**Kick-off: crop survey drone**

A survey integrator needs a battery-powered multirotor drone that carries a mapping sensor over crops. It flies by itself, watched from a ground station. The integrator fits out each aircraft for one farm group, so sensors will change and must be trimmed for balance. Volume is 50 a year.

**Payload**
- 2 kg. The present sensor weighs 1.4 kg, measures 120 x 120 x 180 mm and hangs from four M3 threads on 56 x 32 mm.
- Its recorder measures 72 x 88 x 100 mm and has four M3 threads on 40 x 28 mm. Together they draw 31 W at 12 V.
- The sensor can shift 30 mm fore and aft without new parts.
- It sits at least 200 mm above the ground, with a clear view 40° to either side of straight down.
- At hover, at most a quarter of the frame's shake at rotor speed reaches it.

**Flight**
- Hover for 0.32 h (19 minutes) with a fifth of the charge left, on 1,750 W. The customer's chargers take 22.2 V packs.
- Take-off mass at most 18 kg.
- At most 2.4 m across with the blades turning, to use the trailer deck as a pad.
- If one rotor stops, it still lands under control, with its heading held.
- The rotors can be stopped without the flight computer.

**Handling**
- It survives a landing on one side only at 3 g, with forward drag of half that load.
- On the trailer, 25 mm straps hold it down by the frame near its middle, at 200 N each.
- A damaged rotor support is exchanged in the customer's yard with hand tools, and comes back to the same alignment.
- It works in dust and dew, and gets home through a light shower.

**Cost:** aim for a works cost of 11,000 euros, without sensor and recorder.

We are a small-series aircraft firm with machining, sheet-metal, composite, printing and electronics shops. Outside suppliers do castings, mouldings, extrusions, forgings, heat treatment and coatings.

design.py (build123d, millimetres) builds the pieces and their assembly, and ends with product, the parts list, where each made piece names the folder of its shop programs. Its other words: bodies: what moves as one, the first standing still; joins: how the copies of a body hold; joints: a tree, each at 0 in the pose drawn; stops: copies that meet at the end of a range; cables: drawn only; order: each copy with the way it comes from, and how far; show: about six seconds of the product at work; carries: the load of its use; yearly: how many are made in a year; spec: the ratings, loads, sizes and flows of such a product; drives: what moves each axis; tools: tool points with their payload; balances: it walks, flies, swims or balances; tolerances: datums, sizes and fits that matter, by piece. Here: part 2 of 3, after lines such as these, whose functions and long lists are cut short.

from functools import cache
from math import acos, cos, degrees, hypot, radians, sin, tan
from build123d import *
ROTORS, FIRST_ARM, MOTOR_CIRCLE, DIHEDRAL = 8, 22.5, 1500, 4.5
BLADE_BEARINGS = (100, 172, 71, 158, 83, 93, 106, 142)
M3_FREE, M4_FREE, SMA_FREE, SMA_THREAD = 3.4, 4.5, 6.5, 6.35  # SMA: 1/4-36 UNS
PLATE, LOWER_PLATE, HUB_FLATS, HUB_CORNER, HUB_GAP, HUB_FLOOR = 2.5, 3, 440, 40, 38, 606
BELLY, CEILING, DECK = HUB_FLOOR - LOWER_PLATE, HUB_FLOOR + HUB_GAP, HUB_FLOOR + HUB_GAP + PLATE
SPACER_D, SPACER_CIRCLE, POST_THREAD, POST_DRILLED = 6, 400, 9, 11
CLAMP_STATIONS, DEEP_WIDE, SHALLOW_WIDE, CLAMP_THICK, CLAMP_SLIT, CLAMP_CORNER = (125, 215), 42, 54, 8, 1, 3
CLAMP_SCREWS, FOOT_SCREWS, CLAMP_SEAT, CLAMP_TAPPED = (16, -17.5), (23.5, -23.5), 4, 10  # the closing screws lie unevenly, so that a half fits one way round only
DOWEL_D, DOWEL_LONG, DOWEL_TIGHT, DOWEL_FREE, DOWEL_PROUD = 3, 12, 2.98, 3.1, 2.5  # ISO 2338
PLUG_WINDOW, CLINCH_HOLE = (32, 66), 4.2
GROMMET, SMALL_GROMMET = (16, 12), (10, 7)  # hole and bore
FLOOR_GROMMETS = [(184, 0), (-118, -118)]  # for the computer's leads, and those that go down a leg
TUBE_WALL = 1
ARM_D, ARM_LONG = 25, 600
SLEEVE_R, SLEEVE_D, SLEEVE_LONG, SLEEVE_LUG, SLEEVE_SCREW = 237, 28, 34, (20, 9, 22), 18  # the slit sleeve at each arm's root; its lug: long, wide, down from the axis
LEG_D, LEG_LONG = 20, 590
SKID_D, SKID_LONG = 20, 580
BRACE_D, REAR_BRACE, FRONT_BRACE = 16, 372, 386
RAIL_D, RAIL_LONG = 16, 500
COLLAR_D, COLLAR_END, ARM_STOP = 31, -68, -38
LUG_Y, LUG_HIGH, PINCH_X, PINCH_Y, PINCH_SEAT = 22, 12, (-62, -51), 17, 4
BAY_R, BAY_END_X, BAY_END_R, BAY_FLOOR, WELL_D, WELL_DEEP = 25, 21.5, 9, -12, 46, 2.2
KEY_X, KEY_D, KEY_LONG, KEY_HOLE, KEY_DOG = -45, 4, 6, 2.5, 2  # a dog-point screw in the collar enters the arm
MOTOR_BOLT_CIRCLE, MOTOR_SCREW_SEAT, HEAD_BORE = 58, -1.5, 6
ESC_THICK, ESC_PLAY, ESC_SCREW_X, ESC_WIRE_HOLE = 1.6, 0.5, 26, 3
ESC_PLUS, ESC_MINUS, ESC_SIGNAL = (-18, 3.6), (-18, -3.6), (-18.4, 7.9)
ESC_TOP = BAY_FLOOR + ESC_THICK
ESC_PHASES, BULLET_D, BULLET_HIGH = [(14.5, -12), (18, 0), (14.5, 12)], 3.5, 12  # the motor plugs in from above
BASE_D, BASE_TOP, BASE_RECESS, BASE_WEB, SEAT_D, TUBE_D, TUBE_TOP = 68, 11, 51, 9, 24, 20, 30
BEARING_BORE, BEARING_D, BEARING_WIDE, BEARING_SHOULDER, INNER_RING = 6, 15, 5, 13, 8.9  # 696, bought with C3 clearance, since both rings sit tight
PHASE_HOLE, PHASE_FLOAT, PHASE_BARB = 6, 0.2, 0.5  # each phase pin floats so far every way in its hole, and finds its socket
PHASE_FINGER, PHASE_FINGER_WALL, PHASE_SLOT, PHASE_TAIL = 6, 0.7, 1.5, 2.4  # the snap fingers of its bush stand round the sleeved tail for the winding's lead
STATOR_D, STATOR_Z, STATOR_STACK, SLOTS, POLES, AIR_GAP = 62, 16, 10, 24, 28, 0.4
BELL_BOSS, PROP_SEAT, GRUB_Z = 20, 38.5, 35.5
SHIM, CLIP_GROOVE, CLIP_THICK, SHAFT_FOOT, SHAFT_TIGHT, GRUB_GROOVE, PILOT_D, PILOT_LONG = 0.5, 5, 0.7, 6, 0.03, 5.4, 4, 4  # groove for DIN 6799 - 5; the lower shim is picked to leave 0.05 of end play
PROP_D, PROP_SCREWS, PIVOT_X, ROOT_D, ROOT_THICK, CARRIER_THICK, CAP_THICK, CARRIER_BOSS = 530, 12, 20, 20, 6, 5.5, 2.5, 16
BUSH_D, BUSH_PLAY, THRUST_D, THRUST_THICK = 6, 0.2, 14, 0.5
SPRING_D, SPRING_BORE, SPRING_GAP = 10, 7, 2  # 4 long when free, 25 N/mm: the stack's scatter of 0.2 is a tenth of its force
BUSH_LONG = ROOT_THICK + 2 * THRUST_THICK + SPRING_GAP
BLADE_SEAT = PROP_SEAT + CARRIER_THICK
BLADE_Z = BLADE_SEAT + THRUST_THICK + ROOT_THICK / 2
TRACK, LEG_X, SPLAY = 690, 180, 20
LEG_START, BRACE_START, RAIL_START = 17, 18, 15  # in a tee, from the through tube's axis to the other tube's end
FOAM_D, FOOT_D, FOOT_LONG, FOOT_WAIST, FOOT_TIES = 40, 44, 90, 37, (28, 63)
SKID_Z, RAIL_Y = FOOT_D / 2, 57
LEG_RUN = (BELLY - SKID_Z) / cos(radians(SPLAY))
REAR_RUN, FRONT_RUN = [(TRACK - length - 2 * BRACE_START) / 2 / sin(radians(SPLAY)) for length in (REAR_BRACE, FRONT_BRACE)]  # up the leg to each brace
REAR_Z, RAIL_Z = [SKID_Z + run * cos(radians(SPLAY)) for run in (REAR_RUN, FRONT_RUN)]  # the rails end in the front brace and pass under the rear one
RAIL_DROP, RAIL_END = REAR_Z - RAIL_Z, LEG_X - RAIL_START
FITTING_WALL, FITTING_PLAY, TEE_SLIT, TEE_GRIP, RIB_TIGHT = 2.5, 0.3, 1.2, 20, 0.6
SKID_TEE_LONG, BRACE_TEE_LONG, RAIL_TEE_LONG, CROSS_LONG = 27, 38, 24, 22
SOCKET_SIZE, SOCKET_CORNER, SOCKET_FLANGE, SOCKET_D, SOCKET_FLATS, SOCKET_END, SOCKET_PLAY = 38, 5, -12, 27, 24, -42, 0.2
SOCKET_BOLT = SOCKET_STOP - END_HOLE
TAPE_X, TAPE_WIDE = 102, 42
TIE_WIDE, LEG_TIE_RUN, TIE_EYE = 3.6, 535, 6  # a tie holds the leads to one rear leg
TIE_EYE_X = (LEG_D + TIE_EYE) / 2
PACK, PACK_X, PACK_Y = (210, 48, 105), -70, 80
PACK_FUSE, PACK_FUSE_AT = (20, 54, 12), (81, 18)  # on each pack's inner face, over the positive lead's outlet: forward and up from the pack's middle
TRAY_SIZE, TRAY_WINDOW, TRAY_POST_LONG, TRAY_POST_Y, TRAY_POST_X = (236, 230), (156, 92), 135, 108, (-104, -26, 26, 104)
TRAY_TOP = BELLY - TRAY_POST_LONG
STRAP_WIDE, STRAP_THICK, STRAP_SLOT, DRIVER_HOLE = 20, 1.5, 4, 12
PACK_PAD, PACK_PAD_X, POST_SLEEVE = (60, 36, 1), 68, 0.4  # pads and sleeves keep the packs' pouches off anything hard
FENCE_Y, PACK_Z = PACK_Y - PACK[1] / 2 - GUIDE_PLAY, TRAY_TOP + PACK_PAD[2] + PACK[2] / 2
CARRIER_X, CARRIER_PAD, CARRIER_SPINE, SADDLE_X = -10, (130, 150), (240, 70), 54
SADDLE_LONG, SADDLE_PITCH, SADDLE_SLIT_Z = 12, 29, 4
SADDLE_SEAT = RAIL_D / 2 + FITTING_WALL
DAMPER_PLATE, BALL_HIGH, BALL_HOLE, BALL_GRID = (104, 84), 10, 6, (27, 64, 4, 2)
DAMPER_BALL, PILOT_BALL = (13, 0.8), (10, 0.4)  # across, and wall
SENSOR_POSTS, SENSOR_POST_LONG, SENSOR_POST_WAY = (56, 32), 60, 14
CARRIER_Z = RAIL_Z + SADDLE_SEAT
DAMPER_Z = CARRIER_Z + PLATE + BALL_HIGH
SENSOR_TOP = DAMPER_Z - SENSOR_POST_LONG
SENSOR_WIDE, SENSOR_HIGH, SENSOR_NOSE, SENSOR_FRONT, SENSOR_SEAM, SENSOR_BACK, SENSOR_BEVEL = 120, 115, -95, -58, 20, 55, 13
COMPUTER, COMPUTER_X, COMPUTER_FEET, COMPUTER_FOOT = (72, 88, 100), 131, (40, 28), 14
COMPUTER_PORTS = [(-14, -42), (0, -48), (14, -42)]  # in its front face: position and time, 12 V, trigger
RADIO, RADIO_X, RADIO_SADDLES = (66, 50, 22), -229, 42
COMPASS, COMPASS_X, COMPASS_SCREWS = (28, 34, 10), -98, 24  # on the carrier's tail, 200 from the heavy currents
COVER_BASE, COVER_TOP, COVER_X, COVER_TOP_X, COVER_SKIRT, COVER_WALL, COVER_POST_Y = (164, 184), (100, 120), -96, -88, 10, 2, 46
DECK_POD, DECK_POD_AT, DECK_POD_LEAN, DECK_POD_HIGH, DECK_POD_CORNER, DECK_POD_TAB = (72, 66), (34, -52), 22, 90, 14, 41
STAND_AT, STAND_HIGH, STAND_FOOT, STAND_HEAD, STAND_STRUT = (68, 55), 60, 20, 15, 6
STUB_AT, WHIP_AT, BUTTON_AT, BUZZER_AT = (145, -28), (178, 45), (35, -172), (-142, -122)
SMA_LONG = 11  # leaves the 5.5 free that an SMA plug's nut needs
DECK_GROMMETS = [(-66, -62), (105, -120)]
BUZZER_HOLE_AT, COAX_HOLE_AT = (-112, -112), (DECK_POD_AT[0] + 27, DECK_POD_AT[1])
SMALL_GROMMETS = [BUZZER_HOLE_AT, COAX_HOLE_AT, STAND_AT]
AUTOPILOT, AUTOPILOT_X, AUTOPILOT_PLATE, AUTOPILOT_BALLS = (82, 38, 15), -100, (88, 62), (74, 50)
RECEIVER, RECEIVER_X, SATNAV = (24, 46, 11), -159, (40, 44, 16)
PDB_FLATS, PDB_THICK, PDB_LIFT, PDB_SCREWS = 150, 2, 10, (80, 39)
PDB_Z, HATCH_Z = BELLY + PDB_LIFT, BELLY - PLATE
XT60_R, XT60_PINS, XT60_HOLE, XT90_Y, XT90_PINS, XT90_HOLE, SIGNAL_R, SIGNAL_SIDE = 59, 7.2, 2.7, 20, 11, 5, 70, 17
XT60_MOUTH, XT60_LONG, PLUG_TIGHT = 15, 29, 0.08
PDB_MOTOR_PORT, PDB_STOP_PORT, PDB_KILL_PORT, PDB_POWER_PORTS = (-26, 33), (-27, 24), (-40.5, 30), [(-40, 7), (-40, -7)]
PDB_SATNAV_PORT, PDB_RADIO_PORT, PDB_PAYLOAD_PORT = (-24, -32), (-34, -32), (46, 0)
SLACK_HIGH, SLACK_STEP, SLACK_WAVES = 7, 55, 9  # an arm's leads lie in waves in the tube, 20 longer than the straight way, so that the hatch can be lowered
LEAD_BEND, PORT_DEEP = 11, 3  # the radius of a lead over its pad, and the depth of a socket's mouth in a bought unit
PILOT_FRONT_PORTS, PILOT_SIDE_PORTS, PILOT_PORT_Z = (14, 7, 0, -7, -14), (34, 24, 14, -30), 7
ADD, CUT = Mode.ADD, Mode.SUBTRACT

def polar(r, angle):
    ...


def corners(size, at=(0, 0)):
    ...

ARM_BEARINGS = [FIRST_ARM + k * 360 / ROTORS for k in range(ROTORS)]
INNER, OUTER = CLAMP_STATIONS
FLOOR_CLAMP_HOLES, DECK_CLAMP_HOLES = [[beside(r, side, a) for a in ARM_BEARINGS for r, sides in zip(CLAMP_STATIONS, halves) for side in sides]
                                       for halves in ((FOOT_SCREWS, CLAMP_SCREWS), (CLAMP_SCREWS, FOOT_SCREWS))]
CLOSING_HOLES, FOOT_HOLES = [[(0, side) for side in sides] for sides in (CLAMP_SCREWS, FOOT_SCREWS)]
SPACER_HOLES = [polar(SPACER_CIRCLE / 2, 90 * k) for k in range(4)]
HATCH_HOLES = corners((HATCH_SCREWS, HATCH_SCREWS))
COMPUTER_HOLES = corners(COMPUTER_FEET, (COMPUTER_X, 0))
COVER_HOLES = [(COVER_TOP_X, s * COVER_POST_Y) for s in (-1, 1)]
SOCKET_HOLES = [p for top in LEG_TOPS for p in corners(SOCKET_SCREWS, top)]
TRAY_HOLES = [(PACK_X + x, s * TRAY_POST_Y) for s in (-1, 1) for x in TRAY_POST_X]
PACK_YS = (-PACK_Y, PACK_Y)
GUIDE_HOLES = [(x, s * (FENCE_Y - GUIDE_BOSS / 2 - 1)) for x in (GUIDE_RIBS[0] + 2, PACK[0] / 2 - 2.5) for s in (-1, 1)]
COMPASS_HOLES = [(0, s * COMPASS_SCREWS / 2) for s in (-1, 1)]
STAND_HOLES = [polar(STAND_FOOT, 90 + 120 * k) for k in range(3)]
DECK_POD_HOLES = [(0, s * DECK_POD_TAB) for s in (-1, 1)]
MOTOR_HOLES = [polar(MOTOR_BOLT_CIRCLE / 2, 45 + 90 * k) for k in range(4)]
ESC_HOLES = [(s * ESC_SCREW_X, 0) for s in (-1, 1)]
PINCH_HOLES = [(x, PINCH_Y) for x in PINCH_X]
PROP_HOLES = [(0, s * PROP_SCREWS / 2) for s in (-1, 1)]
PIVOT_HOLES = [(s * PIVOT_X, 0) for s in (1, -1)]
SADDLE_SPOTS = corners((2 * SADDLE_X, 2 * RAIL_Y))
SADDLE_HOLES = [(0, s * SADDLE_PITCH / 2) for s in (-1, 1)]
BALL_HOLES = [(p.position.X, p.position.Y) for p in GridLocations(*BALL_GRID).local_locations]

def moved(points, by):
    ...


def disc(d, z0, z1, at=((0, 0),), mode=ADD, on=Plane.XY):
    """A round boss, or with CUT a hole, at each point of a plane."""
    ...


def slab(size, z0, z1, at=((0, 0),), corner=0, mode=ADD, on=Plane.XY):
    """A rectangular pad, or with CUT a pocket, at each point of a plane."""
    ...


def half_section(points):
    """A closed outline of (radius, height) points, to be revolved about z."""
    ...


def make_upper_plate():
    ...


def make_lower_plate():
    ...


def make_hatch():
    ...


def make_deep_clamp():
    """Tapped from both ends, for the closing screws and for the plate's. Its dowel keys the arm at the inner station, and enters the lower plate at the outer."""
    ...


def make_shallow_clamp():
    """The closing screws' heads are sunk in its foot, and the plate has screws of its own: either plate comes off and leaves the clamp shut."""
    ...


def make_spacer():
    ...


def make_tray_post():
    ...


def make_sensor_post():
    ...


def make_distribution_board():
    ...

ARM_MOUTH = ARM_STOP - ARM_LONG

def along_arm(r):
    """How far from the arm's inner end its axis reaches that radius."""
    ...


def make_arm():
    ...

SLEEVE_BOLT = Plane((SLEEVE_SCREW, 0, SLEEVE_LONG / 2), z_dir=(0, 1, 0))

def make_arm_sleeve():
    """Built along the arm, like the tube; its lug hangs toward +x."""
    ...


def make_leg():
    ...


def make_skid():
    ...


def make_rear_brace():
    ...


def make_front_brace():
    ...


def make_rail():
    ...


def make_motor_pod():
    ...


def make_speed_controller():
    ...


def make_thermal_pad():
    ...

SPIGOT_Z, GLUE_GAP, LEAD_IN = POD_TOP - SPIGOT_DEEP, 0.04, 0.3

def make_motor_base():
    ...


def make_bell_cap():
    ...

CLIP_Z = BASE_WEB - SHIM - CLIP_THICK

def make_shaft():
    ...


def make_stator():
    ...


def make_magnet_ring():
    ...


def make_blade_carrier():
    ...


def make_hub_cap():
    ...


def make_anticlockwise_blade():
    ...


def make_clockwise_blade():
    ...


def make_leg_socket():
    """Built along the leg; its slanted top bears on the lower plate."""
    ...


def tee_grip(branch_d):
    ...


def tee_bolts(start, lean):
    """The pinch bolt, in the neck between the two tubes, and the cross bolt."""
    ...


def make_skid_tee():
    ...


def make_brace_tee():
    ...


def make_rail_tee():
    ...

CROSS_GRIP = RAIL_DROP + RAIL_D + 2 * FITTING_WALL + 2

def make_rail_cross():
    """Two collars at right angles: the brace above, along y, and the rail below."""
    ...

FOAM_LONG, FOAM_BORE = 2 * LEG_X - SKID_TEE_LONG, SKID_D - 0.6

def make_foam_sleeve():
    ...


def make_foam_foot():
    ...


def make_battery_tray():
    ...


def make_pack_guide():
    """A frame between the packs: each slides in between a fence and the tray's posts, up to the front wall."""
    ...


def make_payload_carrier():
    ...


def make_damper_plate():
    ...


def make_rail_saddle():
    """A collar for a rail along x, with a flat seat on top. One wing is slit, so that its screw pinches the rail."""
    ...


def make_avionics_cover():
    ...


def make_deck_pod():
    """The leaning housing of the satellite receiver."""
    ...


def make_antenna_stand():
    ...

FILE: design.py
def make_autopilot_plate():
    with BuildPart() as plate:
        slab(AUTOPILOT_PLATE, 0, PLATE, corner=6)
        disc(BALL_HOLE, 0, PLATE, corners(AUTOPILOT_BALLS), CUT)
    return plate.part


# ---------------------------------------------------------------- bought units

def make_sensor():
    """The mapping sensor, hung from z = 0: a finned middle, a plain rear and a tapered nose, with its window below."""
    middle = Plane((0, 0, -SENSOR_HIGH / 2), x_dir=(0, 1, 0), z_dir=(1, 0, 0))

    def section(x, less):
        with BuildSketch(middle.offset(x)) as outline:
            Rectangle(SENSOR_WIDE - less, SENSOR_HIGH - less)
            chamfer(outline.vertices(), SENSOR_BEVEL)
        return outline.sketch

    with BuildPart() as sensor:
        extrude(section(SENSOR_FRONT, 0), SENSOR_SEAM - 1 - SENSOR_FRONT)
        extrude(section(SENSOR_SEAM + 1, 0), SENSOR_BACK - SENSOR_SEAM - 1)
        extrude(section(SENSOR_FRONT - 2, 5), SENSOR_SEAM + 3 - SENSOR_FRONT)
        loft([section(SENSOR_FRONT - 2, 0), section(SENSOR_FRONT - 16, 4), section(SENSOR_NOSE, 44)], ruled=True)
        for y, z in corners((SENSOR_WIDE, SENSOR_HIGH), (0, -SENSOR_HIGH / 2)):
            with Locations(*[(SENSOR_FRONT + 7 + 8 * k, y, z) for k in range(9)]):
                Box(3.5, 36, 36, mode=CUT)
        disc(15, SENSOR_WIDE / 2 - 5, SENSOR_WIDE / 2, [(-32, -68)], CUT, Plane.XZ)
        for z in (-46, -62):
            slab((20, 9), SENSOR_WIDE / 2 - 4, SENSOR_WIDE / 2, [(36, z)], 2, CUT, Plane.XZ)
        disc(64, -SENSOR_HIGH - 4, -SENSOR_HIGH, [(-20, 0)])
        disc(54, -SENSOR_HIGH - 4, -SENSOR_HIGH - 2, [(-20, 0)], CUT)
        disc(3, -9, 0, corners(SENSOR_POSTS, (CARRIER_X, 0)), CUT)
    return sensor.part


def make_inertial_unit():
    """The sensor's red position and attitude unit, on its rear face."""
    with BuildPart() as unit:
        slab((104, 76), 0, 14, [(0, -68)], 8, on=Plane.YZ)
        disc(48, 0, 26, [(22, -28)], on=Plane.YZ)
        fillet(unit.faces().sort_by(Axis.X)[-1].edges(), 5)
        disc(9, 14, 20, [(-38, -44), (-20, -92)], on=Plane.YZ)
    return unit.part


def make_computer():
    long, wide, high = COMPUTER
    with BuildPart() as case:
        slab((long, wide), -COMPUTER_FOOT - high, -COMPUTER_FOOT, corner=14)
        fillet(case.faces().sort_by(Axis.Z)[0].edges(), 13)
        for s in (-1, 1):
            slab((3, 8), -COMPUTER_FOOT - high + 16, -COMPUTER_FOOT - 14, [(8 * k, s * wide / 2) for k in range(-3, 4)], mode=CUT)
        disc(9, -COMPUTER_FOOT, 0, corners(COMPUTER_FEET))
        disc(3, -9, 0, corners(COMPUTER_FEET), CUT)
        slab((11, 6), long / 2 - PORT_DEEP, long / 2, COMPUTER_PORTS, 1, CUT, Plane.YZ)
    return case.part


RADIO_HOLES = corners((RADIO_SADDLES, SADDLE_PITCH))
RADIO_WHIP = Plane((-RADIO[0] / 2 - 8, 0, -RADIO[2] / 2), z_dir=(-sin(radians(14)), 0, -cos(radians(14))))


def make_data_radio():
    with BuildPart() as radio:
        slab(RADIO[:2], -RADIO[2], 0, corner=5)
        chamfer(radio.faces().sort_by(Axis.Z)[0].edges(), 2)
        disc(3, -8, 0, RADIO_HOLES, CUT)
        disc(9, -RADIO[0] / 2 - 14, -RADIO[0] / 2, [(0, -RADIO[2] / 2)], on=Plane.YZ)
        disc(8, 0, 22, on=RADIO_WHIP)
        disc(14, 22, 118, on=RADIO_WHIP)
        fillet(radio.faces().sort_by(Axis.Z)[0].edges(), 4)
    return radio.part


def cased(size, edge=2):
    with BuildPart() as case:
        slab(size[:2], 0, size[2], corner=edge + 1)
        chamfer(case.faces().sort_by(Axis.Z)[-1].edges(), edge)
    return case.part


def make_flight_controller():
    long, wide, _ = AUTOPILOT
    with BuildPart() as case:
        add(cased(AUTOPILOT))
        slab((4.5, 9), long / 2 - PORT_DEEP, long / 2, [(y, PILOT_PORT_Z) for y in PILOT_FRONT_PORTS], mode=CUT, on=Plane.YZ)
        slab((8, 4.5), wide / 2 - PORT_DEEP, wide / 2, [(x, PILOT_PORT_Z) for x in PILOT_SIDE_PORTS], mode=CUT, on=Plane.XZ)
    return case.part


def make_compass():
    with BuildPart() as case:
        add(cased(COMPASS, 1))
        disc(3, 0, 7, COMPASS_HOLES, CUT)
        slab((8, 4.5), -COMPASS[0] / 2, PORT_DEEP - COMPASS[0] / 2, [(0, COMPASS[2] / 2)], mode=CUT, on=Plane.YZ)
    return case.part


def make_pack_pad():
    with BuildPart() as pad:
        slab(PACK_PAD[:2], 0, PACK_PAD[2], corner=3)
    return pad.part


def make_lead_tie():
    """Round a leg and the leads that lie along it."""
    with BuildPart() as tie:
        for more, mode in ((1, ADD), (0, CUT)):
            with BuildSketch():
                with BuildLine():
                    CenterArc((0, 0), LEG_D / 2 + more, 0, 360)
                    CenterArc((TIE_EYE_X, 0), TIE_EYE / 2 + more, 0, 360)
                make_hull()
            extrude(amount=TIE_WIDE, mode=mode)
    return tie.part


def make_battery():
    with BuildPart() as pack:
        Box(*PACK)
        fillet(pack.edges().filter_by(Axis.X), 4)
    return pack.part


def make_strap():
    with BuildPart() as strap:
        long, high = PACK[0], PACK[2] + PACK_PAD[2] + PLATE
        slab((long + 2 * STRAP_THICK, high + 2 * STRAP_THICK), -STRAP_WIDE / 2, STRAP_WIDE / 2, corner=STRAP_THICK, on=Plane.XZ)
        slab((long, high), -STRAP_WIDE / 2, STRAP_WIDE / 2, mode=CUT, on=Plane.XZ)
    return strap.part


def round_part(points):
    with BuildPart() as part:
        revolve(half_section(points))
    return part.part


def ring(outside, bore, high):
    return round_part([(bore / 2, 0), (outside / 2, 0), (outside / 2, high), (bore / 2, high)])


def make_antenna(d, high, tip):
    """A stub on an SMA bulkhead, whose thread points down through the panel."""
    return round_part([(0, -SMA_LONG), (SMA_THREAD / 2, -SMA_LONG), (SMA_THREAD / 2, 0), (d / 2, 0), (d / 2, high - 1.5), (d / 2 - 1.5, high), (1.5, high), (1.5, high + tip), (0, high + tip)])


def hollow_ball(size):
    """A damper: a thin bulb between two necks that are pulled through the plates."""
    neck, lip, r, wall = BALL_HOLE / 2, BALL_HOLE / 2 + 1, size[0] / 2, size[1]
    with BuildPart() as ball:
        with BuildSketch(Plane.XZ):
            with BuildLine():
                Polyline((lip, 0), (neck, 0), (neck, -PLATE), (lip, -PLATE), (neck, -PLATE - 1.5), (1.5, -PLATE - 1.5), (1.5, 0.8), (lip - wall, 0.8))
                ThreePointArc((lip - wall, 0.8), (r - wall, BALL_HIGH / 2), (lip - wall, BALL_HIGH - 0.8))
                Polyline((lip - wall, BALL_HIGH - 0.8), (1.5, BALL_HIGH - 0.8), (1.5, BALL_HIGH + PLATE + 1.5), (neck, BALL_HIGH + PLATE + 1.5), (lip, BALL_HIGH + PLATE),
                         (neck, BALL_HIGH + PLATE), (neck, BALL_HIGH), (lip, BALL_HIGH))
                ThreePointArc((lip, BALL_HIGH), (r, BALL_HIGH / 2), (lip, 0))
            make_face()
        revolve()
    return ball.part


def grommet(size, panel):
    r, bore = size[0] / 2, size[1] / 2
    return round_part([(bore, -1.2), (r, -1.2), (r + 0.8, 0), (r, 0), (r, panel), (r + 2, panel), (r + 2, panel + 1.2), (bore, panel + 1.2)])


def tube_plug(d, head, bore=0):
    """A ribbed rubber plug for a tube's end at z = 0; with a bore, a bush that keeps the leads off the tube's edge."""
    r, rib = d / 2 - TUBE_WALL - 0.3, (d + RIB_TIGHT) / 2 - TUBE_WALL
    ribs = [point for z in (-10, -7, -4) for point in ((r, z), (rib, z + 1), (rib, z + 2), (r, z + 2))]
    inside = [(bore / 2, head), (bore / 2, -10)] if bore else [(0, head), (0, 0), (r - 2.5, 0), (r - 2.5, -10)]
    return round_part([*ribs, (r, 0), (d / 2, 0), (d / 2, head * 0.7), (d / 2 - head * 0.3, head), *inside])


def make_phase_socket():
    """A 3.5 mm bullet socket; its tail stands in the board, whose top is z = 0."""
    return round_part([(0, -ESC_THICK), (ESC_WIRE_HOLE / 2, -ESC_THICK), (ESC_WIRE_HOLE / 2, 0), (2.3, 0), (2.3, BULLET_HIGH), (BULLET_D / 2 + LEAD_IN, BULLET_HIGH),
                       (BULLET_D / 2, BULLET_HIGH - LEAD_IN), (BULLET_D / 2, BULLET_HIGH - 8), (0, BULLET_HIGH - 8)])


def make_phase_pin():
    """Its mate, in the pod's heights: it floats in an insulating bush. Four fingers snap into the motor base, out of a cup whose rim covers the hole."""
    r, hole, neck, mouth = BULLET_D / 2, PHASE_HOLE / 2, PHASE_HOLE / 2 - PHASE_FLOAT, ESC_TOP + BULLET_HIGH
    catch, inside, tail = BASE_TOP + PHASE_FLOAT, neck - PHASE_FINGER_WALL, PHASE_TAIL / 2
    root, top = catch - PHASE_FINGER, catch + 1
    with BuildPart() as pin:
        revolve(half_section([(inside, root), (neck, root), (neck, catch), (hole + PHASE_BARB, catch), (hole - 0.5, top), (inside, top)]))
        for slot in ((PHASE_SLOT, 2 * PHASE_HOLE), (2 * PHASE_HOLE, PHASE_SLOT)):
            slab(slot, root, top, mode=CUT)
        revolve(half_section([(0, mouth - 7), (r - 0.8, mouth - 7), (r, mouth - 6), (r, mouth + 0.5), (2.3, mouth + 0.5), (2.3, root - 1), (hole + 0.8, root - 1), (hole + 0.8, BASE_WEB),
                              (hole + PHASE_FLOAT, BASE_WEB), (hole + PHASE_FLOAT, root), (tail, root), (tail, top), (0, top)]))
    return pin.part


def keyed_plug(wide, thick, z0, z1, on):
    """The body of an XT plug: two corners are cut off, so that it goes in one way only."""
    with BuildSketch(on.offset(z0)) as outline:
        Rectangle(wide, thick)
        chamfer(outline.vertices().group_by(Axis.X)[0], thick / 3)
    extrude(outline.sketch, z1 - z0)


XT60_WAY = Plane((0, 0, 4.1), x_dir=(0, 1, 0), z_dir=(1, 0, 0))


def make_arm_socket():
    with BuildPart() as socket:
        keyed_plug(15.8, 8.2, -3, XT60_MOUTH, XT60_WAY)
        slab((11, 5), XT60_MOUTH - 7, XT60_MOUTH, mode=CUT, on=XT60_WAY)
    return socket.part


def make_arm_plug():
    with BuildPart() as plug:
        keyed_plug(15.8, 8.2, XT60_MOUTH, XT60_LONG, XT60_WAY)
        slab((11 + PLUG_TIGHT, 5 + PLUG_TIGHT), XT60_MOUTH - 7, XT60_MOUTH, on=XT60_WAY)
    return plug.part


def make_battery_socket():
    with BuildPart() as socket:
        keyed_plug(22.5, 11, -16, 0, Plane.XY)
        slab((15, 7), -16, -5, mode=CUT)
    return socket.part


def make_battery_plug():
    with BuildPart() as plug:
        keyed_plug(22.5, 11, -38, -16, Plane.XY)
        slab((15 + PLUG_TIGHT, 7 + PLUG_TIGHT), -16, -5)
    return plug.part


# ---------------------------------------------------------------- standard parts

def hex_socket(across, top, deep):
    with BuildSketch(Plane.XY.offset(top)) as key:
        RegularPolygon(across / 2, 6, major_radius=False)
    extrude(key.sketch, -deep, mode=CUT)


@cache
def cap_screw(d, length):  # ISO 4762
    head, key = {3: (5.5, 2.5), 4: (7, 3)}[d]
    with BuildPart() as screw:
        revolve(half_section([(0, -length), (0.38 * d, -length), (d / 2, 0.12 * d - length), (d / 2, 0), (head / 2, 0), (head / 2, 0.9 * d), (head / 2 - 0.1 * d, d), (0, d)]))
        hex_socket(key, d, 0.55 * d)
    return screw.part


@cache
def button_screw(d, length):  # ISO 7380
    head, key = {2.5: (4.7, 1.5), 3: (5.7, 2), 4: (7.6, 2.5)}[d]
    with BuildPart() as screw:
        with BuildSketch(Plane.XZ):
            with BuildLine():
                Polyline((0.42 * d, 0.55 * d), (0, 0.55 * d), (0, -length), (0.38 * d, -length), (d / 2, 0.12 * d - length), (d / 2, 0), (head / 2, 0), (head / 2, 0.08 * d))
                RadiusArc((head / 2, 0.08 * d), (0.42 * d, 0.55 * d), -1.2 * d)
            make_face()
        revolve()
        hex_socket(key, 0.55 * d, 0.35 * d)
    return screw.part


def make_grub_screw():  # ISO 4026 M3 x 6
    with BuildPart() as screw:
        revolve(half_section([(0, -6), (1.15, -6), (1.5, -5.65), (1.5, 0), (0, 0)]))
        hex_socket(1.5, 0, 1.5)
    return screw.part


def make_key_screw():  # ISO 4028 M4 x 6, dog point
    r, dog, shoulder = KEY_D / 2, KEY_HOLE / 2 - 0.03, KEY_DOG - KEY_LONG
    with BuildPart() as screw:
        revolve(half_section([(0, -KEY_LONG), (dog - LEAD_IN, -KEY_LONG), (dog, LEAD_IN - KEY_LONG), (dog, shoulder), (r - LEAD_IN, shoulder), (r, shoulder + LEAD_IN), (r, 0), (0, 0)]))
        hex_socket(2, 0, 2)
    return screw.part


def make_dowel():  # ISO 2338 3 x 12
    r = DOWEL_D / 2
    return round_part([(0, 0), (r - LEAD_IN, 0), (r, LEAD_IN), (r, DOWEL_LONG - LEAD_IN), (r - LEAD_IN, DOWEL_LONG), (0, DOWEL_LONG)])


def make_clinch_nut():  # M3, precipitation-hardened stainless for sheet to 90 HRB, pressed in after anodising
    return round_part([(1.5, -0.9), (CLINCH_HOLE / 2, -0.9), (CLINCH_HOLE / 2, 0), (3.15, 0), (3.15, 1.5), (1.5, 1.5)])


def make_tapping_screw():  # 2.9 x 9.5
    return round_part([(0, -9.5), (0.3, -9.5), (1.45, -7.2), (1.45, 0), (2.75, 0), (2.75, 1.4), (1.8, 2.4), (0, 2.4)])


@cache
def nut(d, across, high, collar=0):
    with BuildPart() as hexagon:
        with BuildSketch():
            RegularPolygon(across / 2, 6, major_radius=False)
        extrude(amount=high)
        if collar:
            disc(0.92 * across, high, high + collar)
        disc(d, 0, high + collar, mode=CUT)
    return hexagon.part


def lock_nut(d):  # ISO 10511
    return nut(d, {3: 5.5, 4: 7}[d], 0.8 * d, {3: 1.6, 4: 1.8}[d])


def make_e_clip():  # DIN 6799 - 5
    with BuildPart() as clip:
        with BuildSketch():
            Circle(5.5)
            Circle(CLIP_GROOVE / 2, mode=CUT)
            Rectangle(6, 4.1, align=(Align.MIN, Align.CENTER), mode=CUT)
        extrude(amount=CLIP_THICK)
    return clip.part


# ---------------------------------------------------------------- where the copies stand

OVER = Rot(180, 0, 0)
POD_Z = HUB_FLOOR + HUB_GAP / 2 + (MOTOR_CIRCLE / 2 - sum(CLAMP_STATIONS) / 2) * tan(radians(DIHEDRAL))
RAYS = [Rot(Z=a) for a in ARM_BEARINGS]
PODS = [ray * Pos(MOTOR_CIRCLE / 2, 0, POD_Z) * Rot(Y=-DIHEDRAL) for ray in RAYS]
BELLS = [pod * Rot(Z=blades - arm) for pod, blades, arm in zip(PODS, BLADE_BEARINGS, ARM_BEARINGS)]
LEGS = [Pos(x, 0, 0) * Rot(Z=turn) * Pos(0, TRACK / 2, SKID_Z) * Rot(X=SPLAY) for x in (-LEG_X, LEG_X) for turn in (180, 0)]
SKIDS = [Pos(0, s * TRACK / 2, SKID_Z) for s in (-1, 1)]
ALONG_X, SKID_ENDS = Rot(Y=90), [skid * Rot(Y=s * 90) for skid in SKIDS for s in (-1, 1)]


def on(z, points, turn=Location()):
    return [Pos(x, y, z) * turn for x, y in points]


def each(frames, places):
    return [frame * place for frame in frames for place in places]


def through(frames, grip):
    """The bolts' and the nuts' places, for a grip that is centred on each frame."""
    return each(frames, [Pos(Z=grip / 2)]), each(frames, [OVER * Pos(Z=grip / 2)])


ARMS = each(PODS, [Pos(X=ARM_MOUTH) * ALONG_X])
SLEEVES = each(ARMS, [Pos(Z=along_arm(SLEEVE_R))])
SLEEVE_SCREWS, SLEEVE_NUTS = through(each(SLEEVES, [SLEEVE_BOLT.location]), SLEEVE_LUG[1])
DEEP_CLAMPS = each(RAYS, [Pos(OUTER, 0, HUB_FLOOR), Pos(INNER, 0, CEILING) * Rot(Y=180)])
SHALLOW_CLAMPS = each(RAYS, [Pos(INNER, 0, HUB_FLOOR), Pos(OUTER, 0, CEILING) * Rot(Y=180)])
DOWELS = [clamp * Pos(Z=0 if k % 2 else -DOWEL_PROUD) for k, clamp in enumerate(DEEP_CLAMPS)]
SPACER_SCREWS = on(BELLY, SPACER_HOLES, OVER) + on(CEILING, COVER_HOLES, OVER) + on(DECK, SPACER_HOLES) + on(DECK + HUB_GAP + COVER_WALL, COVER_HOLES)
BEARINGS = on(BASE_WEB, [(0, 0)]) + on(TUBE_TOP - BEARING_WIDE, [(0, 0)])
BLADES = [Pos(PIVOT_X, 0, BLADE_Z), Rot(Z=180) * Pos(PIVOT_X, 0, BLADE_Z)]
CAP_Z = BLADE_SEAT + BUSH_LONG
ROOTS = each(BELLS, BLADES)
GRUBS = each(BELLS, [Pos(GRUB_GROOVE / 2 + 6, 0, GRUB_Z) * ALONG_X])
SOCKETS = each(LEGS, [Pos(Z=LEG_RUN)])
SKID_TEES = each(LEGS, [Plane((0, 0, 0), x_dir=(0, -1, 0), z_dir=(1, 0, 0)).location])
BRACE_TEES = each(LEGS[:2], [Pos(Z=REAR_RUN)]) + each(LEGS[2:], [Pos(Z=FRONT_RUN)])
RAIL_TEES = [Plane((LEG_X, s * RAIL_Y, RAIL_Z), x_dir=(0, 0, 1), z_dir=(0, 1, 0)).location for s in (-1, 1)]
CROSSES = on(RAIL_Z + RAIL_DROP / 2, [(-LEG_X, s * RAIL_Y) for s in (-1, 1)])
SOCKET_BOLTS, SOCKET_NUTS = through(each(SOCKETS, [Pos(Z=SOCKET_BOLT) * ALONG_X]), SOCKET_FLATS)
SKID_BOLTS, SKID_NUTS = through(each(SKID_TEES, [bolt.location for bolt in tee_bolts(LEG_START, 0)]), tee_grip(LEG_D))
BRACE_BOLTS, BRACE_NUTS = through(each(BRACE_TEES, [bolt.location for bolt in tee_bolts(BRACE_START, SPLAY)]), tee_grip(BRACE_D))
RAIL_BOLTS, RAIL_NUTS = through(each(RAIL_TEES, [bolt.location for bolt in tee_bolts(RAIL_START, 0)]), tee_grip(RAIL_D))
CROSS_BOLTS, CROSS_NUTS = through(CROSSES, CROSS_GRIP)
GEAR_NUTS = SOCKET_NUTS + BRACE_NUTS + RAIL_NUTS + CROSS_NUTS + SKID_NUTS
FEET = each(SKID_ENDS, [Pos(Z=LEG_X + SKID_TEE_LONG / 2)])
RAILS = on(RAIL_Z, [(RAIL_END, s * RAIL_Y) for s in (-1, 1)], Rot(Y=-90))
CARRIER_SADDLES = on(RAIL_Z, moved(SADDLE_SPOTS, (CARRIER_X, 0)))
RADIO_AT = Pos(RADIO_X, -RAIL_Y, RAIL_Z - SADDLE_SEAT)
RADIO_SADDLE_PLACES = on(RAIL_Z, [(RADIO_X + s * RADIO_SADDLES / 2, -RAIL_Y) for s in (-1, 1)], OVER)
SENSOR_HOLES = corners(SENSOR_POSTS, (CARRIER_X, 0))
COMPASS_AT = Pos(CARRIER_X + COMPASS_X, 0, CARRIER_Z + PLATE)
LEG_TIE = LEGS[0] * Pos(Z=LEG_TIE_RUN) * Rot(Z=-135)
AUTOPILOT_Z = DECK + BALL_HIGH + PLATE
ANTENNAS = on(DECK, [STUB_AT]) + on(DECK + STAND_HIGH, [STAND_AT])
ARM_SOCKETS = each(RAYS, [Pos(XT60_R, 0, PDB_Z + PDB_THICK)])
BATTERY_SOCKETS = on(PDB_Z, [(0, s * XT90_Y) for s in (-1, 1)])
PACK_FUSES = [Plane((PACK_X + PACK_FUSE_AT[0], s * (PACK_Y - PACK[1] / 2), PACK_Z + PACK_FUSE_AT[1]), x_dir=(1, 0, 0), z_dir=(0, -s, 0)).location for s in (-1, 1)]

if __name__ == "__main__":
    arm, deep_clamp, shallow_clamp, motor_pod, speed_controller = make_arm(), make_deep_clamp(), make_shallow_clamp(), make_motor_pod(), make_speed_controller()
    motor_base, stator, magnet_ring, bell_cap, shaft = make_motor_base(), make_stator(), make_magnet_ring(), make_bell_cap(), make_shaft()
    blade_carrier, hub_cap, anticlockwise_blade, clockwise_blade = make_blade_carrier(), make_hub_cap(), make_anticlockwise_blade(), make_clockwise_blade()
    leg, skid, rail, leg_socket, rail_tee = make_leg(), make_skid(), make_rail(), make_leg_socket(), make_rail_tee()
    skid_tee, brace_tee, rail_cross, rail_saddle, foam_sleeve, foam_foot = make_skid_tee(), make_brace_tee(), make_rail_cross(), make_rail_saddle(), make_foam_sleeve(), make_foam_foot()
    spacer, tray_post, sensor_post, battery, strap = make_spacer(), make_tray_post(), make_sensor_post(), make_battery(), make_strap()
    outer_ring, inner_ring, shim = ring(BEARING_D, INNER_RING + 0.1, BEARING_WIDE), ring(INNER_RING, BEARING_BORE, BEARING_WIDE), ring(8, BEARING_BORE + 0.1, SHIM)
    e_clip, grub_screw, tapping_screw, damper_ball, pilot_ball = make_e_clip(), make_grub_screw(), make_tapping_screw(), hollow_ball(DAMPER_BALL), hollow_ball(PILOT_BALL)
    dowel, key_screw, clinch_nut, arm_sleeve, pack_pad = make_dowel(), make_key_screw(), make_clinch_nut(), make_arm_sleeve(), make_pack_pad()
    thrust_washer, wave_spring, floor_grommet = ring(THRUST_D, BUSH_D + BUSH_PLAY, THRUST_THICK), ring(SPRING_D, SPRING_BORE, SPRING_GAP), grommet(GROMMET, LOWER_PLATE)
    deck_grommet, small_grommet, blade_bush = grommet(GROMMET, PLATE), grommet(SMALL_GROMMET, PLATE), ring(BUSH_D, 4.1, BUSH_LONG)
    phase_socket, phase_pin, arm_socket, arm_plug = make_phase_socket(), make_phase_pin(), make_arm_socket(), make_arm_plug()
    thermal_pad, board_spacer, post_sleeve = make_thermal_pad(), ring(7, 3.2, PDB_LIFT), ring(SPACER_D + 2 * POST_SLEEVE, SPACER_D, TRAY_POST_LONG - 0.5)
    tape, tie = ring(FOAM_D + 0.4, FOAM_D, TAPE_WIDE), ring(FOOT_WAIST + 2, FOOT_WAIST, TIE_WIDE)
    arm_bush, skid_plug, rail_plug = tube_plug(ARM_D, 1.5, 19), tube_plug(SKID_D, 8), tube_plug(RAIL_D, 3)
    battery_socket, battery_plug, stub_antenna, pack_fuse = make_battery_socket(), make_battery_plug(), make_antenna(19, 46, 0.5), cased(PACK_FUSE, 1)

    arming_button = round_part([(0, -14), (5, -14), (5, 0), (11, 0), (11, 12), (9, 14), (7, 14), (7, 17), (0, 17)])
    buzzer = round_part([(0, 0), (17, 0), (17, 12), (15, 14), (2, 14), (2, 10), (0, 10)])
    sensor_stud = round_part([(0, -14), (1.15, -14), (1.5, -13.65), (1.5, -0.35), (1.15, 0), (0, 0)])

    assembly = Compound(children=[
        Pos(Z=BELLY) * make_lower_plate(),  # Lower plate-1
        Pos(Z=CEILING) * make_upper_plate(),  # Upper plate-1
        *[p * deep_clamp for p in DEEP_CLAMPS],  # Deep clamp
        *[p * shallow_clamp for p in SHALLOW_CLAMPS],  # Shallow clamp
        *[p * dowel for p in DOWELS],  # Dowel
        *[p * cap_screw(3, 20) for p in each(SHALLOW_CLAMPS, on(CLAMP_SEAT, CLOSING_HOLES, OVER))],  # Clamp bolt
        *[p * button_screw(3, 10) for p in on(BELLY, FLOOR_CLAMP_HOLES, OVER)],  # Floor screw
        *[p * button_screw(3, 10) for p in on(DECK, DECK_CLAMP_HOLES)],  # Deck screw
        *[p * spacer for p in on(HUB_FLOOR, SPACER_HOLES) + on(DECK, COVER_HOLES)],  # Spacer
        *[p * button_screw(3, 10) for p in SPACER_SCREWS],  # Spacer screw
        Pos(Z=HATCH_Z) * make_hatch(),  # Hatch-1
        *[p * clinch_nut for p in on(HUB_FLOOR, HATCH_HOLES)],  # Hatch nut
        *[p * button_screw(3, 8) for p in on(HATCH_Z, HATCH_HOLES, OVER)],  # Hatch screw
        Pos(Z=PDB_Z) * make_distribution_board(),  # Distribution board-1
        *[p * board_spacer for p in on(BELLY, corners(PDB_SCREWS))],  # Board spacer
        *[p * button_screw(3, 20) for p in on(PDB_Z + PDB_THICK, corners(PDB_SCREWS))],  # Board screw
        *[p * lock_nut(3) for p in on(HATCH_Z, corners(PDB_SCREWS), OVER)],  # Board nut
        *[p * arm_socket for p in ARM_SOCKETS],  # Arm socket
        *[p * arm_plug for p in ARM_SOCKETS],  # Arm plug
        *[p * battery_socket for p in BATTERY_SOCKETS],  # Battery socket
        *[p * battery_plug for p in BATTERY_SOCKETS],  # Battery plug
        *[p * deck_grommet for p in on(CEILING, DECK_GROMMETS)],  # Deck grommet
        *[p * small_grommet for p in on(CEILING, SMALL_GROMMETS)],  # Small grommet
        *[p * floor_grommet for p in on(BELLY, FLOOR_GROMMETS)],  # Floor grommet
        *[p * arm for p in ARMS],  # Arm
        *[p * OVER * arm_bush for p in ARMS],  # Arm bush
        *[p * arm_sleeve for p in SLEEVES],  # Arm sleeve
        *[p * button_screw(3, 14) for p in SLEEVE_SCREWS],  # Sleeve screw
        *[p * lock_nut(3) for p in SLEEVE_NUTS],  # Sleeve nut
        *[p * Pos(KEY_X, 0, ARM_D / 2 + KEY_LONG - KEY_DOG) * key_screw for p in PODS],  # Key screw
        *[p * motor_pod for p in PODS],  # Motor pod
        *[p * cap_screw(3, 12) for p in each(PODS, on(PINCH_SEAT, PINCH_HOLES))],  # Pinch screw
        *[p * Pos(Z=BAY_FLOOR - WELL_DEEP) * thermal_pad for p in PODS],  # Thermal pad
        *[p * Pos(Z=BAY_FLOOR) * speed_controller for p in PODS],  # Speed controller
        *[p * button_screw(2.5, 5) for p in each(PODS, on(ESC_TOP, ESC_HOLES))],  # Controller screw
        *[p * phase_socket for p in each(PODS, on(ESC_TOP, ESC_PHASES))],  # Phase socket
        *[p * phase_pin for p in each(PODS, on(0, ESC_PHASES))],  # Phase pin
        *[p * motor_base for p in PODS],  # Motor base
        *[p * cap_screw(3, 12) for p in each(PODS, on(MOTOR_SCREW_SEAT, MOTOR_HOLES, OVER))],  # Motor screw
        *[p * stator for p in PODS],  # Stator
        *[p * outer_ring for p in each(PODS, BEARINGS)],  # Bearing outer ring
        *[p * inner_ring for p in each(BELLS, BEARINGS)],  # Bearing inner ring
        *[p * shim for p in each(BELLS, [Pos(Z=BASE_WEB - SHIM), Pos(Z=TUBE_TOP)])],  # Shim
        *[p * Pos(Z=CLIP_Z) * e_clip for p in BELLS],  # E-clip
        *[p * shaft for p in BELLS],  # Shaft
        *[p * bell_cap for p in BELLS],  # Bell cap
        *[p * magnet_ring for p in BELLS],  # Magnet ring
        *[p * grub_screw for p in GRUBS],  # Grub screw
        *[p * Pos(Z=PROP_SEAT) * blade_carrier for p in BELLS],  # Blade carrier
        *[p * anticlockwise_blade for p in each(BELLS[0::2], BLADES)],  # Anticlockwise blade
        *[p * clockwise_blade for p in each(BELLS[1::2], BLADES)],  # Clockwise blade
        *[p * Pos(Z=BLADE_SEAT - BLADE_Z) * blade_bush for p in ROOTS],  # Blade bush
        *[p * thrust_washer for p in each(ROOTS, [Pos(Z=BLADE_SEAT - BLADE_Z), Pos(Z=ROOT_THICK / 2)])],  # Thrust washer
        *[p * Pos(Z=ROOT_THICK / 2 + THRUST_THICK) * wave_spring for p in ROOTS],  # Wave spring
        *[p * Pos(Z=CAP_Z) * hub_cap for p in BELLS],  # Hub cap
        *[p * button_screw(4, 18) for p in each(BELLS, on(CAP_Z + CAP_THICK, PIVOT_HOLES))],  # Pivot screw
        *[p * cap_screw(3, 22) for p in each(BELLS, on(CAP_Z + CAP_THICK, PROP_HOLES))],  # Propeller screw
        *[p * leg_socket for p in SOCKETS],  # Leg socket
        *[p * cap_screw(3, 10) for p in on(HUB_FLOOR, SOCKET_HOLES)],  # Socket screw
        *[p * Pos(Z=LEG_START) * leg for p in LEGS],  # Leg
        *[p * button_screw(4, 30) for p in SOCKET_BOLTS],  # Socket bolt
        *[p * brace_tee for p in BRACE_TEES],  # Brace tee
        Pos(-LEG_X, REAR_BRACE / 2, REAR_Z) * Rot(X=90) * make_rear_brace(),  # Rear brace-1
        Pos(LEG_X, FRONT_BRACE / 2, RAIL_Z) * Rot(X=90) * make_front_brace(),  # Front brace-1
        *[p * button_screw(4, 30) for p in BRACE_BOLTS],  # Brace bolt
        *[p * button_screw(4, 30) for p in RAIL_BOLTS],  # Rail bolt
        *[p * rail_tee for p in RAIL_TEES],  # Rail tee
        *[p * rail_cross for p in CROSSES],  # Rail cross
        *[p * rail for p in RAILS],  # Rail
        *[p * cap_screw(4, 50) for p in CROSS_BOLTS],  # Cross bolt
        *[p * Pos(Z=RAIL_LONG) * rail_plug for p in RAILS],  # Rail plug
        *[p * skid_tee for p in SKID_TEES],  # Skid tee
        *[p * ALONG_X * Pos(Z=-SKID_LONG / 2) * skid for p in SKIDS],  # Skid
        *[p * button_screw(4, 35) for p in SKID_BOLTS],  # Skid bolt
        *[p * lock_nut(4) for p in GEAR_NUTS],  # Gear nut
        *[p * ALONG_X * Pos(Z=-FOAM_LONG / 2) * foam_sleeve for p in SKIDS],  # Foam sleeve
        *[p * Pos(Z=TAPE_X - TAPE_WIDE / 2) * tape for p in SKID_ENDS],  # Tape band
        *[p * foam_foot for p in FEET],  # Foam foot
        *[p * tie for p in each(FEET, [Pos(Z=z - TIE_WIDE / 2) for z in FOOT_TIES])],  # Cable tie
        LEG_TIE * make_lead_tie(),  # Lead tie-1
        *[p * Pos(Z=SKID_LONG / 2) * skid_plug for p in SKID_ENDS],  # Skid plug
        *[p * tray_post for p in on(TRAY_TOP, TRAY_HOLES)],  # Tray post
        *[p * post_sleeve for p in on(TRAY_TOP, TRAY_HOLES)],  # Post sleeve
        Pos(PACK_X, 0, TRAY_TOP - PLATE) * make_battery_tray(),  # Battery tray-1
        *[p * button_screw(3, 10) for p in on(HUB_FLOOR, TRAY_HOLES) + on(TRAY_TOP - PLATE, TRAY_HOLES, OVER)],  # Tray screw
        Pos(PACK_X, 0, TRAY_TOP) * make_pack_guide(),  # Pack guide-1
        *[p * tapping_screw for p in on(TRAY_TOP - PLATE, moved(GUIDE_HOLES, (PACK_X, 0)), OVER)],  # Guide screw
        *[p * pack_pad for p in on(TRAY_TOP, corners((2 * PACK_PAD_X, 2 * PACK_Y), (PACK_X, 0)))],  # Pack pad
        *[p * pack_fuse for p in PACK_FUSES],  # Pack fuse
        *[Pos(PACK_X, y, PACK_Z) * battery for y in PACK_YS],  # Battery
        *[Pos(PACK_X, y, PACK_Z - (PACK_PAD[2] + PLATE) / 2) * strap for y in PACK_YS],  # Battery strap
        Pos(COMPUTER_X, 0, BELLY) * make_computer(),  # Payload computer-1
        *[p * button_screw(3, 10) for p in on(HUB_FLOOR, COMPUTER_HOLES)],  # Computer screw
        Pos(CARRIER_X, 0, CARRIER_Z) * make_payload_carrier(),  # Payload carrier-1
        *[p * rail_saddle for p in CARRIER_SADDLES + RADIO_SADDLE_PLACES],  # Rail saddle
        *[p * button_screw(3, 20) for p in each(CARRIER_SADDLES, on(SADDLE_SEAT + PLATE, SADDLE_HOLES))],  # Saddle screw
        *[p * lock_nut(3) for p in each(CARRIER_SADDLES, on(0, SADDLE_HOLES, OVER))],  # Saddle nut
        COMPASS_AT * make_compass(),  # Compass-1
        *[COMPASS_AT * p * button_screw(3, 8) for p in on(-PLATE, COMPASS_HOLES, OVER)],  # Compass screw
        *[p * damper_ball for p in on(CARRIER_Z + PLATE, moved(BALL_HOLES, (CARRIER_X, 0)))],  # Damper ball
        *[p * pilot_ball for p in on(DECK, corners(AUTOPILOT_BALLS, (AUTOPILOT_X, 0)))],  # Autopilot ball
        Pos(CARRIER_X, 0, DAMPER_Z) * make_damper_plate(),  # Damper plate-1
        *[p * sensor_post for p in on(SENSOR_TOP, SENSOR_HOLES)],  # Sensor post
        *[p * sensor_stud for p in on(SENSOR_TOP + 7, SENSOR_HOLES)],  # Sensor stud
        *[p * button_screw(3, 10) for p in on(DAMPER_Z + PLATE, SENSOR_HOLES)],  # Sensor screw
        Pos(Z=SENSOR_TOP) * make_sensor(),  # Sensor-1
        Pos(SENSOR_BACK, 0, SENSOR_TOP) * make_inertial_unit(),  # Inertial unit-1
        RADIO_AT * make_data_radio(),  # Data radio-1
        *[p * button_screw(3, 16) for p in each(RADIO_SADDLE_PLACES, on(0, SADDLE_HOLES, OVER))],  # Radio screw
        Pos(AUTOPILOT_X, 0, DECK + BALL_HIGH) * make_autopilot_plate(),  # Autopilot plate-1
        Pos(AUTOPILOT_X, 0, AUTOPILOT_Z) * make_flight_controller(),  # Flight controller-1
        Pos(RECEIVER_X, 0, DECK) * cased(RECEIVER, 1),  # Control receiver-1
        Pos(Z=DECK) * make_avionics_cover(),  # Avionics cover-1
        Pos(DECK_POD_AT[0] - 5, DECK_POD_AT[1], DECK) * cased(SATNAV),  # Satellite receiver-1
        Pos(*DECK_POD_AT, DECK) * make_deck_pod(),  # Deck pod-1
        *[p * button_screw(3, 12) for p in on(DECK + 3, moved(DECK_POD_HOLES, DECK_POD_AT))],  # Deck pod screw
        *[p * lock_nut(3) for p in on(CEILING, moved(DECK_POD_HOLES, DECK_POD_AT), OVER)],  # Deck pod nut
        Pos(*STAND_AT, DECK) * make_antenna_stand(),  # Antenna stand-1
        *[p * tapping_screw for p in on(CEILING, moved(STAND_HOLES, STAND_AT), OVER)],  # Stand screw
        *[p * stub_antenna for p in ANTENNAS],  # Satellite antenna
        Pos(*WHIP_AT, DECK) * make_antenna(12, 40, 12),  # Control antenna-1
        *[p * nut(SMA_THREAD, 8, 2) for p in on(CEILING, [STUB_AT, WHIP_AT], OVER) + on(DECK + STAND_HIGH - 3, [STAND_AT], OVER)],  # Antenna nut
        Pos(*BUTTON_AT, DECK) * arming_button,  # Arming button-1
        Pos(*BUTTON_AT, CEILING) * OVER * nut(10, 13, 3),  # Button nut-1
        Pos(*BUZZER_AT, DECK) * buzzer,  # Buzzer-1
    ])

# ---------------------------------------------------------------- leads

def lead(d, colour, *points):
    """A lead on the frame. Each point is (frame, place, heading), the last two within that frame."""
    way = [["frame", (frame * Pos(*at)).position, ((frame * Pos(*heading)).position - frame.position).normalized()] for frame, at, heading in points]
    return {"d": d, "finish": f"{colour} rubber", "through": way}


HERE = Location()
UP, DOWN, EAST, WEST, NORTH, SOUTH = (0, 0, 1), (0, 0, -1), (1, 0, 0), (-1, 0, 0), (0, 1, 0), (0, -1, 0)
PDB_TOP = PDB_Z + PDB_THICK


def axis(frame, way=UP):
    return (frame * Pos(*way)).position - frame.position


def arm_leads(ray, pod):
    slack = lambda y: [(pod, (ARM_MOUTH + 10 + SLACK_STEP * k, y, SLACK_HIGH * (-1) ** k), EAST) for k in range(1, SLACK_WAVES + 1)]
    leads = [lead(3.2, colour, (ray, (XT60_R + XT60_LONG, side * XT60_PINS / 2, PDB_TOP + 4.1), EAST), (pod, (ARM_MOUTH + 8, side * 3, 0), EAST), *slack(side * 3), (pod, (ARM_STOP - 25, side * 3, -1), EAST),
                  (pod, (pad[0] - LEAD_BEND, pad[1], ESC_TOP + LEAD_BEND), EAST), (pod, (pad[0] - 0.3 * LEAD_BEND, pad[1], ESC_TOP + 0.7 * LEAD_BEND), (1, 0, -1)),
                  (pod, (*pad, ESC_TOP), DOWN)) for colour, side, pad in (("red", 1, ESC_PLUS), ("black", -1, ESC_MINUS))]
    leads.append(lead(1.8, "white", (ray, (SIGNAL_R + 3, SIGNAL_SIDE, PDB_TOP + 2), EAST), (pod, (ARM_MOUTH - 2, 6.2, -0.5), EAST), *slack(6.2), (pod, (ARM_STOP - 25, 6.6, -3), EAST),
                      (pod, (ESC_SIGNAL[0] - 9, 7, -3), EAST), (pod, (*ESC_SIGNAL, ESC_TOP), DOWN)))
    leads += [lead(3.2, "black", (pod, (*pin, BASE_TOP + 1), UP), (pod, (*pin, STATOR_Z), UP)) for pin in ESC_PHASES]
    return leads


def pack_leads(side):
    start = (PACK_X + PACK[0] / 2 - 35, side * (PACK_Y - PACK[1] / 2), PACK_Z)
    return [lead(5.5, colour, (HERE, (start[0] + x, start[1] - side * out, start[2]), (0, -side, 0)), (HERE, (x, side * XT90_Y, PDB_Z - 38), UP))
            for colour, x, out in (("red", XT90_PINS / 2, PACK_FUSE[2]), ("black", -XT90_PINS / 2, 0))]  # the red one comes out of the fuse's case


def free(d, colour, *points):
    return lead(d, colour, *[(HERE, at, heading) for at, heading in points])


def port(at):
    """A signal socket on top of the distribution board."""
    return (*at, PDB_TOP + 4), DOWN


def front_port(k):
    return (AUTOPILOT_X + AUTOPILOT[0] / 2 - PORT_DEEP, PILOT_FRONT_PORTS[k], AUTOPILOT_Z + PILOT_PORT_Z), EAST


def through_deck(at, dx=0, dy=0):
    return [((at[0] + dx, at[1] + dy, z), DOWN) for z in (DECK + 2, CEILING - 2)]


def backward(*points):
    return [(at, tuple(-v for v in heading)) for at, heading in points[::-1]]


def side_port(k):
    return (AUTOPILOT_X + PILOT_SIDE_PORTS[k], PORT_DEEP - AUTOPILOT[1] / 2, AUTOPILOT_Z + PILOT_PORT_Z), SOUTH


def deck_bow(side, dx, dy, rise):
    """From the satellite receiver, in a loose bow over the deck and down through the front grommet."""
    (px, py), gy = DECK_POD_AT, DECK_GROMMETS[1][1]
    return [((px + 7 + side, py - SATNAV[1] / 2, DECK + 13), SOUTH), ((px + 7 + side, py - DECK_POD[1] / 2 - 3, DECK + 13), SOUTH),
            ((px + 34 + side, gy + side - rise / 2, DECK + 10 + rise), (1, -0.4, 0)), *through_deck(DECK_GROMMETS[1], dx, dy)]


def to_computer(k, dy):
    """Down through the front floor grommet, and round into the computer's face."""
    (x, _), (y, z) = FLOOR_GROMMETS[0], COMPUTER_PORTS[k]
    return [((x, dy, HUB_FLOOR + 2), DOWN), ((x, dy, BELLY - 2), DOWN), ((x + 2, y, BELLY + z + 18), DOWN), ((COMPUTER_X + COMPUTER[0] / 2 - PORT_DEEP, y, BELLY + z), WEST)]


def down_the_leg(k):
    """The k-th of three leads: down through the rear floor grommet, through the tie on the leg, and inward under the tray."""
    (x, y), (dx, dy), way = FLOOR_GROMMETS[1], polar(1.4, 120 * k), -axis(LEG_TIE)
    return [((x + dx, y + dy, HUB_FLOOR + 2), DOWN), ((x + dx, y + dy, BELLY - 2), DOWN), *[((LEG_TIE * Pos(TIE_EYE_X - dx, dy, z)).position, way) for z in (TIE_WIDE + 4, -4)],
            ((-LEG_X + 22 + 3 * k, -135, REAR_Z + 25), (0, 1, -0.6))]


RADIO_FACE, ANTENNA_FOOT = RADIO_X + RADIO[0] / 2, DECK - SMA_LONG

# Rails, and what hangs on them:
#   22.2 V from two 6S 16 Ah packs in parallel, 80 A in hover, 224 A peak: 10 AWG leads, a 125 A fuse on the pack and an XT90 anti-spark plug each, into the distribution board
#     -> for each arm a 40 A fuse, an XT60 and two 14 AWG leads -> speed controller, which measures its current and holds it to 28 A
#     -> three bullet plugs -> stator (31 A peak). No brakes, no encoders: back-EMF
#   12 V 3 A, converter fused at its input -> XT30 -> payload computer -> sensor and inertial unit
#   5 V 1 A from a converter of its own -> flight controller's first inlet -> its current-limited ports: control receiver, compass, buzzer
#   5 V 3 A from a second converter -> a resettable fuse each: flight controller's second inlet (1.5 A), data radio (1.5 A), satellite receiver (0.5 A), arming button (0.2 A)
#   Throttle: flight controller -> one twelve-core lead -> gate on the distribution board -> a two-core lead through each arm
#   Stop: the latching arming button, and the control receiver's kill channel, each shut that gate without the flight controller; a speed controller with no
#     signal turns its bridge off within 0.1 s. The radio's kill switch is the stop while the rotors run; the two battery plugs are the hard isolation
#   Heading: the compass. Position: satellite receiver -> flight controller; its second port gives the computer the fix and a pulse each second
#   Trigger and event: flight controller -> computer, which passes time and trigger on to the sensor and the inertial unit
# Signal leads have several cores and latching JST-GH plugs, of six ways at most where they pass a grommet; each is drawn as one cord that ends at its socket
# The antennas' coaxial leads have an SMA plug at the antenna and a 3.5 mm MMCX plug, which passes the grommets, at the receiver
CABLES = [
    *[each_lead for ray, pod in zip(RAYS, PODS) for each_lead in arm_leads(ray, pod)], *pack_leads(-1), *pack_leads(1),
    free(3, "black", front_port(0), ((-33, 26, DECK + 2), (0.3, 0.3, -1)), port(PDB_MOTOR_PORT)),  # throttle signals
    *[free(2.6, "red", front_port(k), ((*at, DECK), DOWN), port(at)) for k, at in zip((1, 3), PDB_POWER_PORTS)],  # the two 5 V inlets, with pack voltage and current
    free(2.2, "yellow", front_port(2), ((-33, 0, DECK + 2), DOWN), ((-15, -3, 634), EAST), ((60, -16, 637), EAST), ((150, 6, 626), EAST), *to_computer(2, 3.7)),  # trigger and event
    free(2.2, "yellow", *deck_bow(0, 0, -3.2, 4), ((88, -104, 626), (-1, 1, 0)), ((30, -58, 632), (-1, 0.7, 0)), ((-14, -22, 633), (-1, 0.3, 0)),
         *backward(front_port(4), ((-32, -16, DECK + 2), DOWN))),  # satellite receiver's data
    free(2.2, "red", *deck_bow(-4, -2.8, 1.6, 16), ((86, -96, 630), (-1, 1, 0)), ((26, -50, 635), (-1, 0.5, 0)), ((-10, -34, 635), WEST), port(PDB_SATNAV_PORT)),  # its 5 V
    free(2.2, "black", *deck_bow(4, 2.8, 1.6, 9), ((124, -103, 631), (1, 1, 0)), ((144, -72, 640.5), (0.4, 1, 0)), ((154, -48, 640.5), (0.5, 1, 0)), ((176, -14, 630), (0.5, 0.8, -0.7)),
         *to_computer(0, -3.7)),  # its fix and time pulse, to the computer
    free(2.2, "red", *backward(port(PDB_RADIO_PORT)), ((-48, -46, 633), (-1, -1, 0)), ((-102, -102, 624), (-1, -1, -0.3)), *down_the_leg(0),
         ((-LEG_X + 20, -84, RAIL_Z - 12), (-0.3, 0.6, -1)), ((RADIO_FACE, -RAIL_Y - 12, RAIL_Z - 24), WEST)),  # data radio's 5 V
    free(2.2, "white", side_port(1), *through_deck(DECK_GROMMETS[0], -1, -3), ((-82, -84, 629), (-1, -1, 0)), ((-104, -108, 625), (-1, -1, -0.4)), *down_the_leg(1),
         ((-LEG_X + 26, -78, RAIL_Z - 16), (-0.3, 0.8, -1)), ((RADIO_FACE, -RAIL_Y + 4, RAIL_Z - 24), WEST)),  # its data
    free(2.2, "black", side_port(0), *through_deck(DECK_GROMMETS[0], 2.8, 0.6), ((-78, -86, 626), (-1, -1, 0)), ((-103, -112, 622), (-1, -0.8, -0.5)), *down_the_leg(2),
         ((-LEG_X + 30, -40, REAR_Z + 2), NORTH), ((CARRIER_X + COMPASS_X - COMPASS[0] / 2 + PORT_DEEP, 0, CARRIER_Z + PLATE + COMPASS[2] / 2), EAST)),  # compass
    free(1.8, "white", side_port(2), *through_deck(DECK_GROMMETS[0], -2.2, 2.2), ((-84, -78, 633), (-1, -1, 0)), ((-100, -98, 632), (-1, -1, 0)), *backward(*through_deck(BUZZER_HOLE_AT)),
         ((-124, -116, DECK + 24), (-1, -0.35, 0)), ((BUZZER_AT[0] + 7, BUZZER_AT[1] + 2, DECK + 14), DOWN)),  # buzzer
    free(2, "black", *backward(port(PDB_STOP_PORT)), ((-14, 16, 639), (1, -1, 0)), ((6, -40, 640), SOUTH), ((12, -120, 630), SOUTH), ((24, -154, 617), (0.5, -1, 0)), ((*BUTTON_AT, DECK - 14), UP)),  # arming button
    free(2, "black", ((RECEIVER_X + 6, -RECEIVER[1] / 2, DECK + 6), SOUTH), ((RECEIVER_X + 14, -40, DECK + 12), (1, 0, 0.5)),
         *backward(side_port(3))),  # control receiver
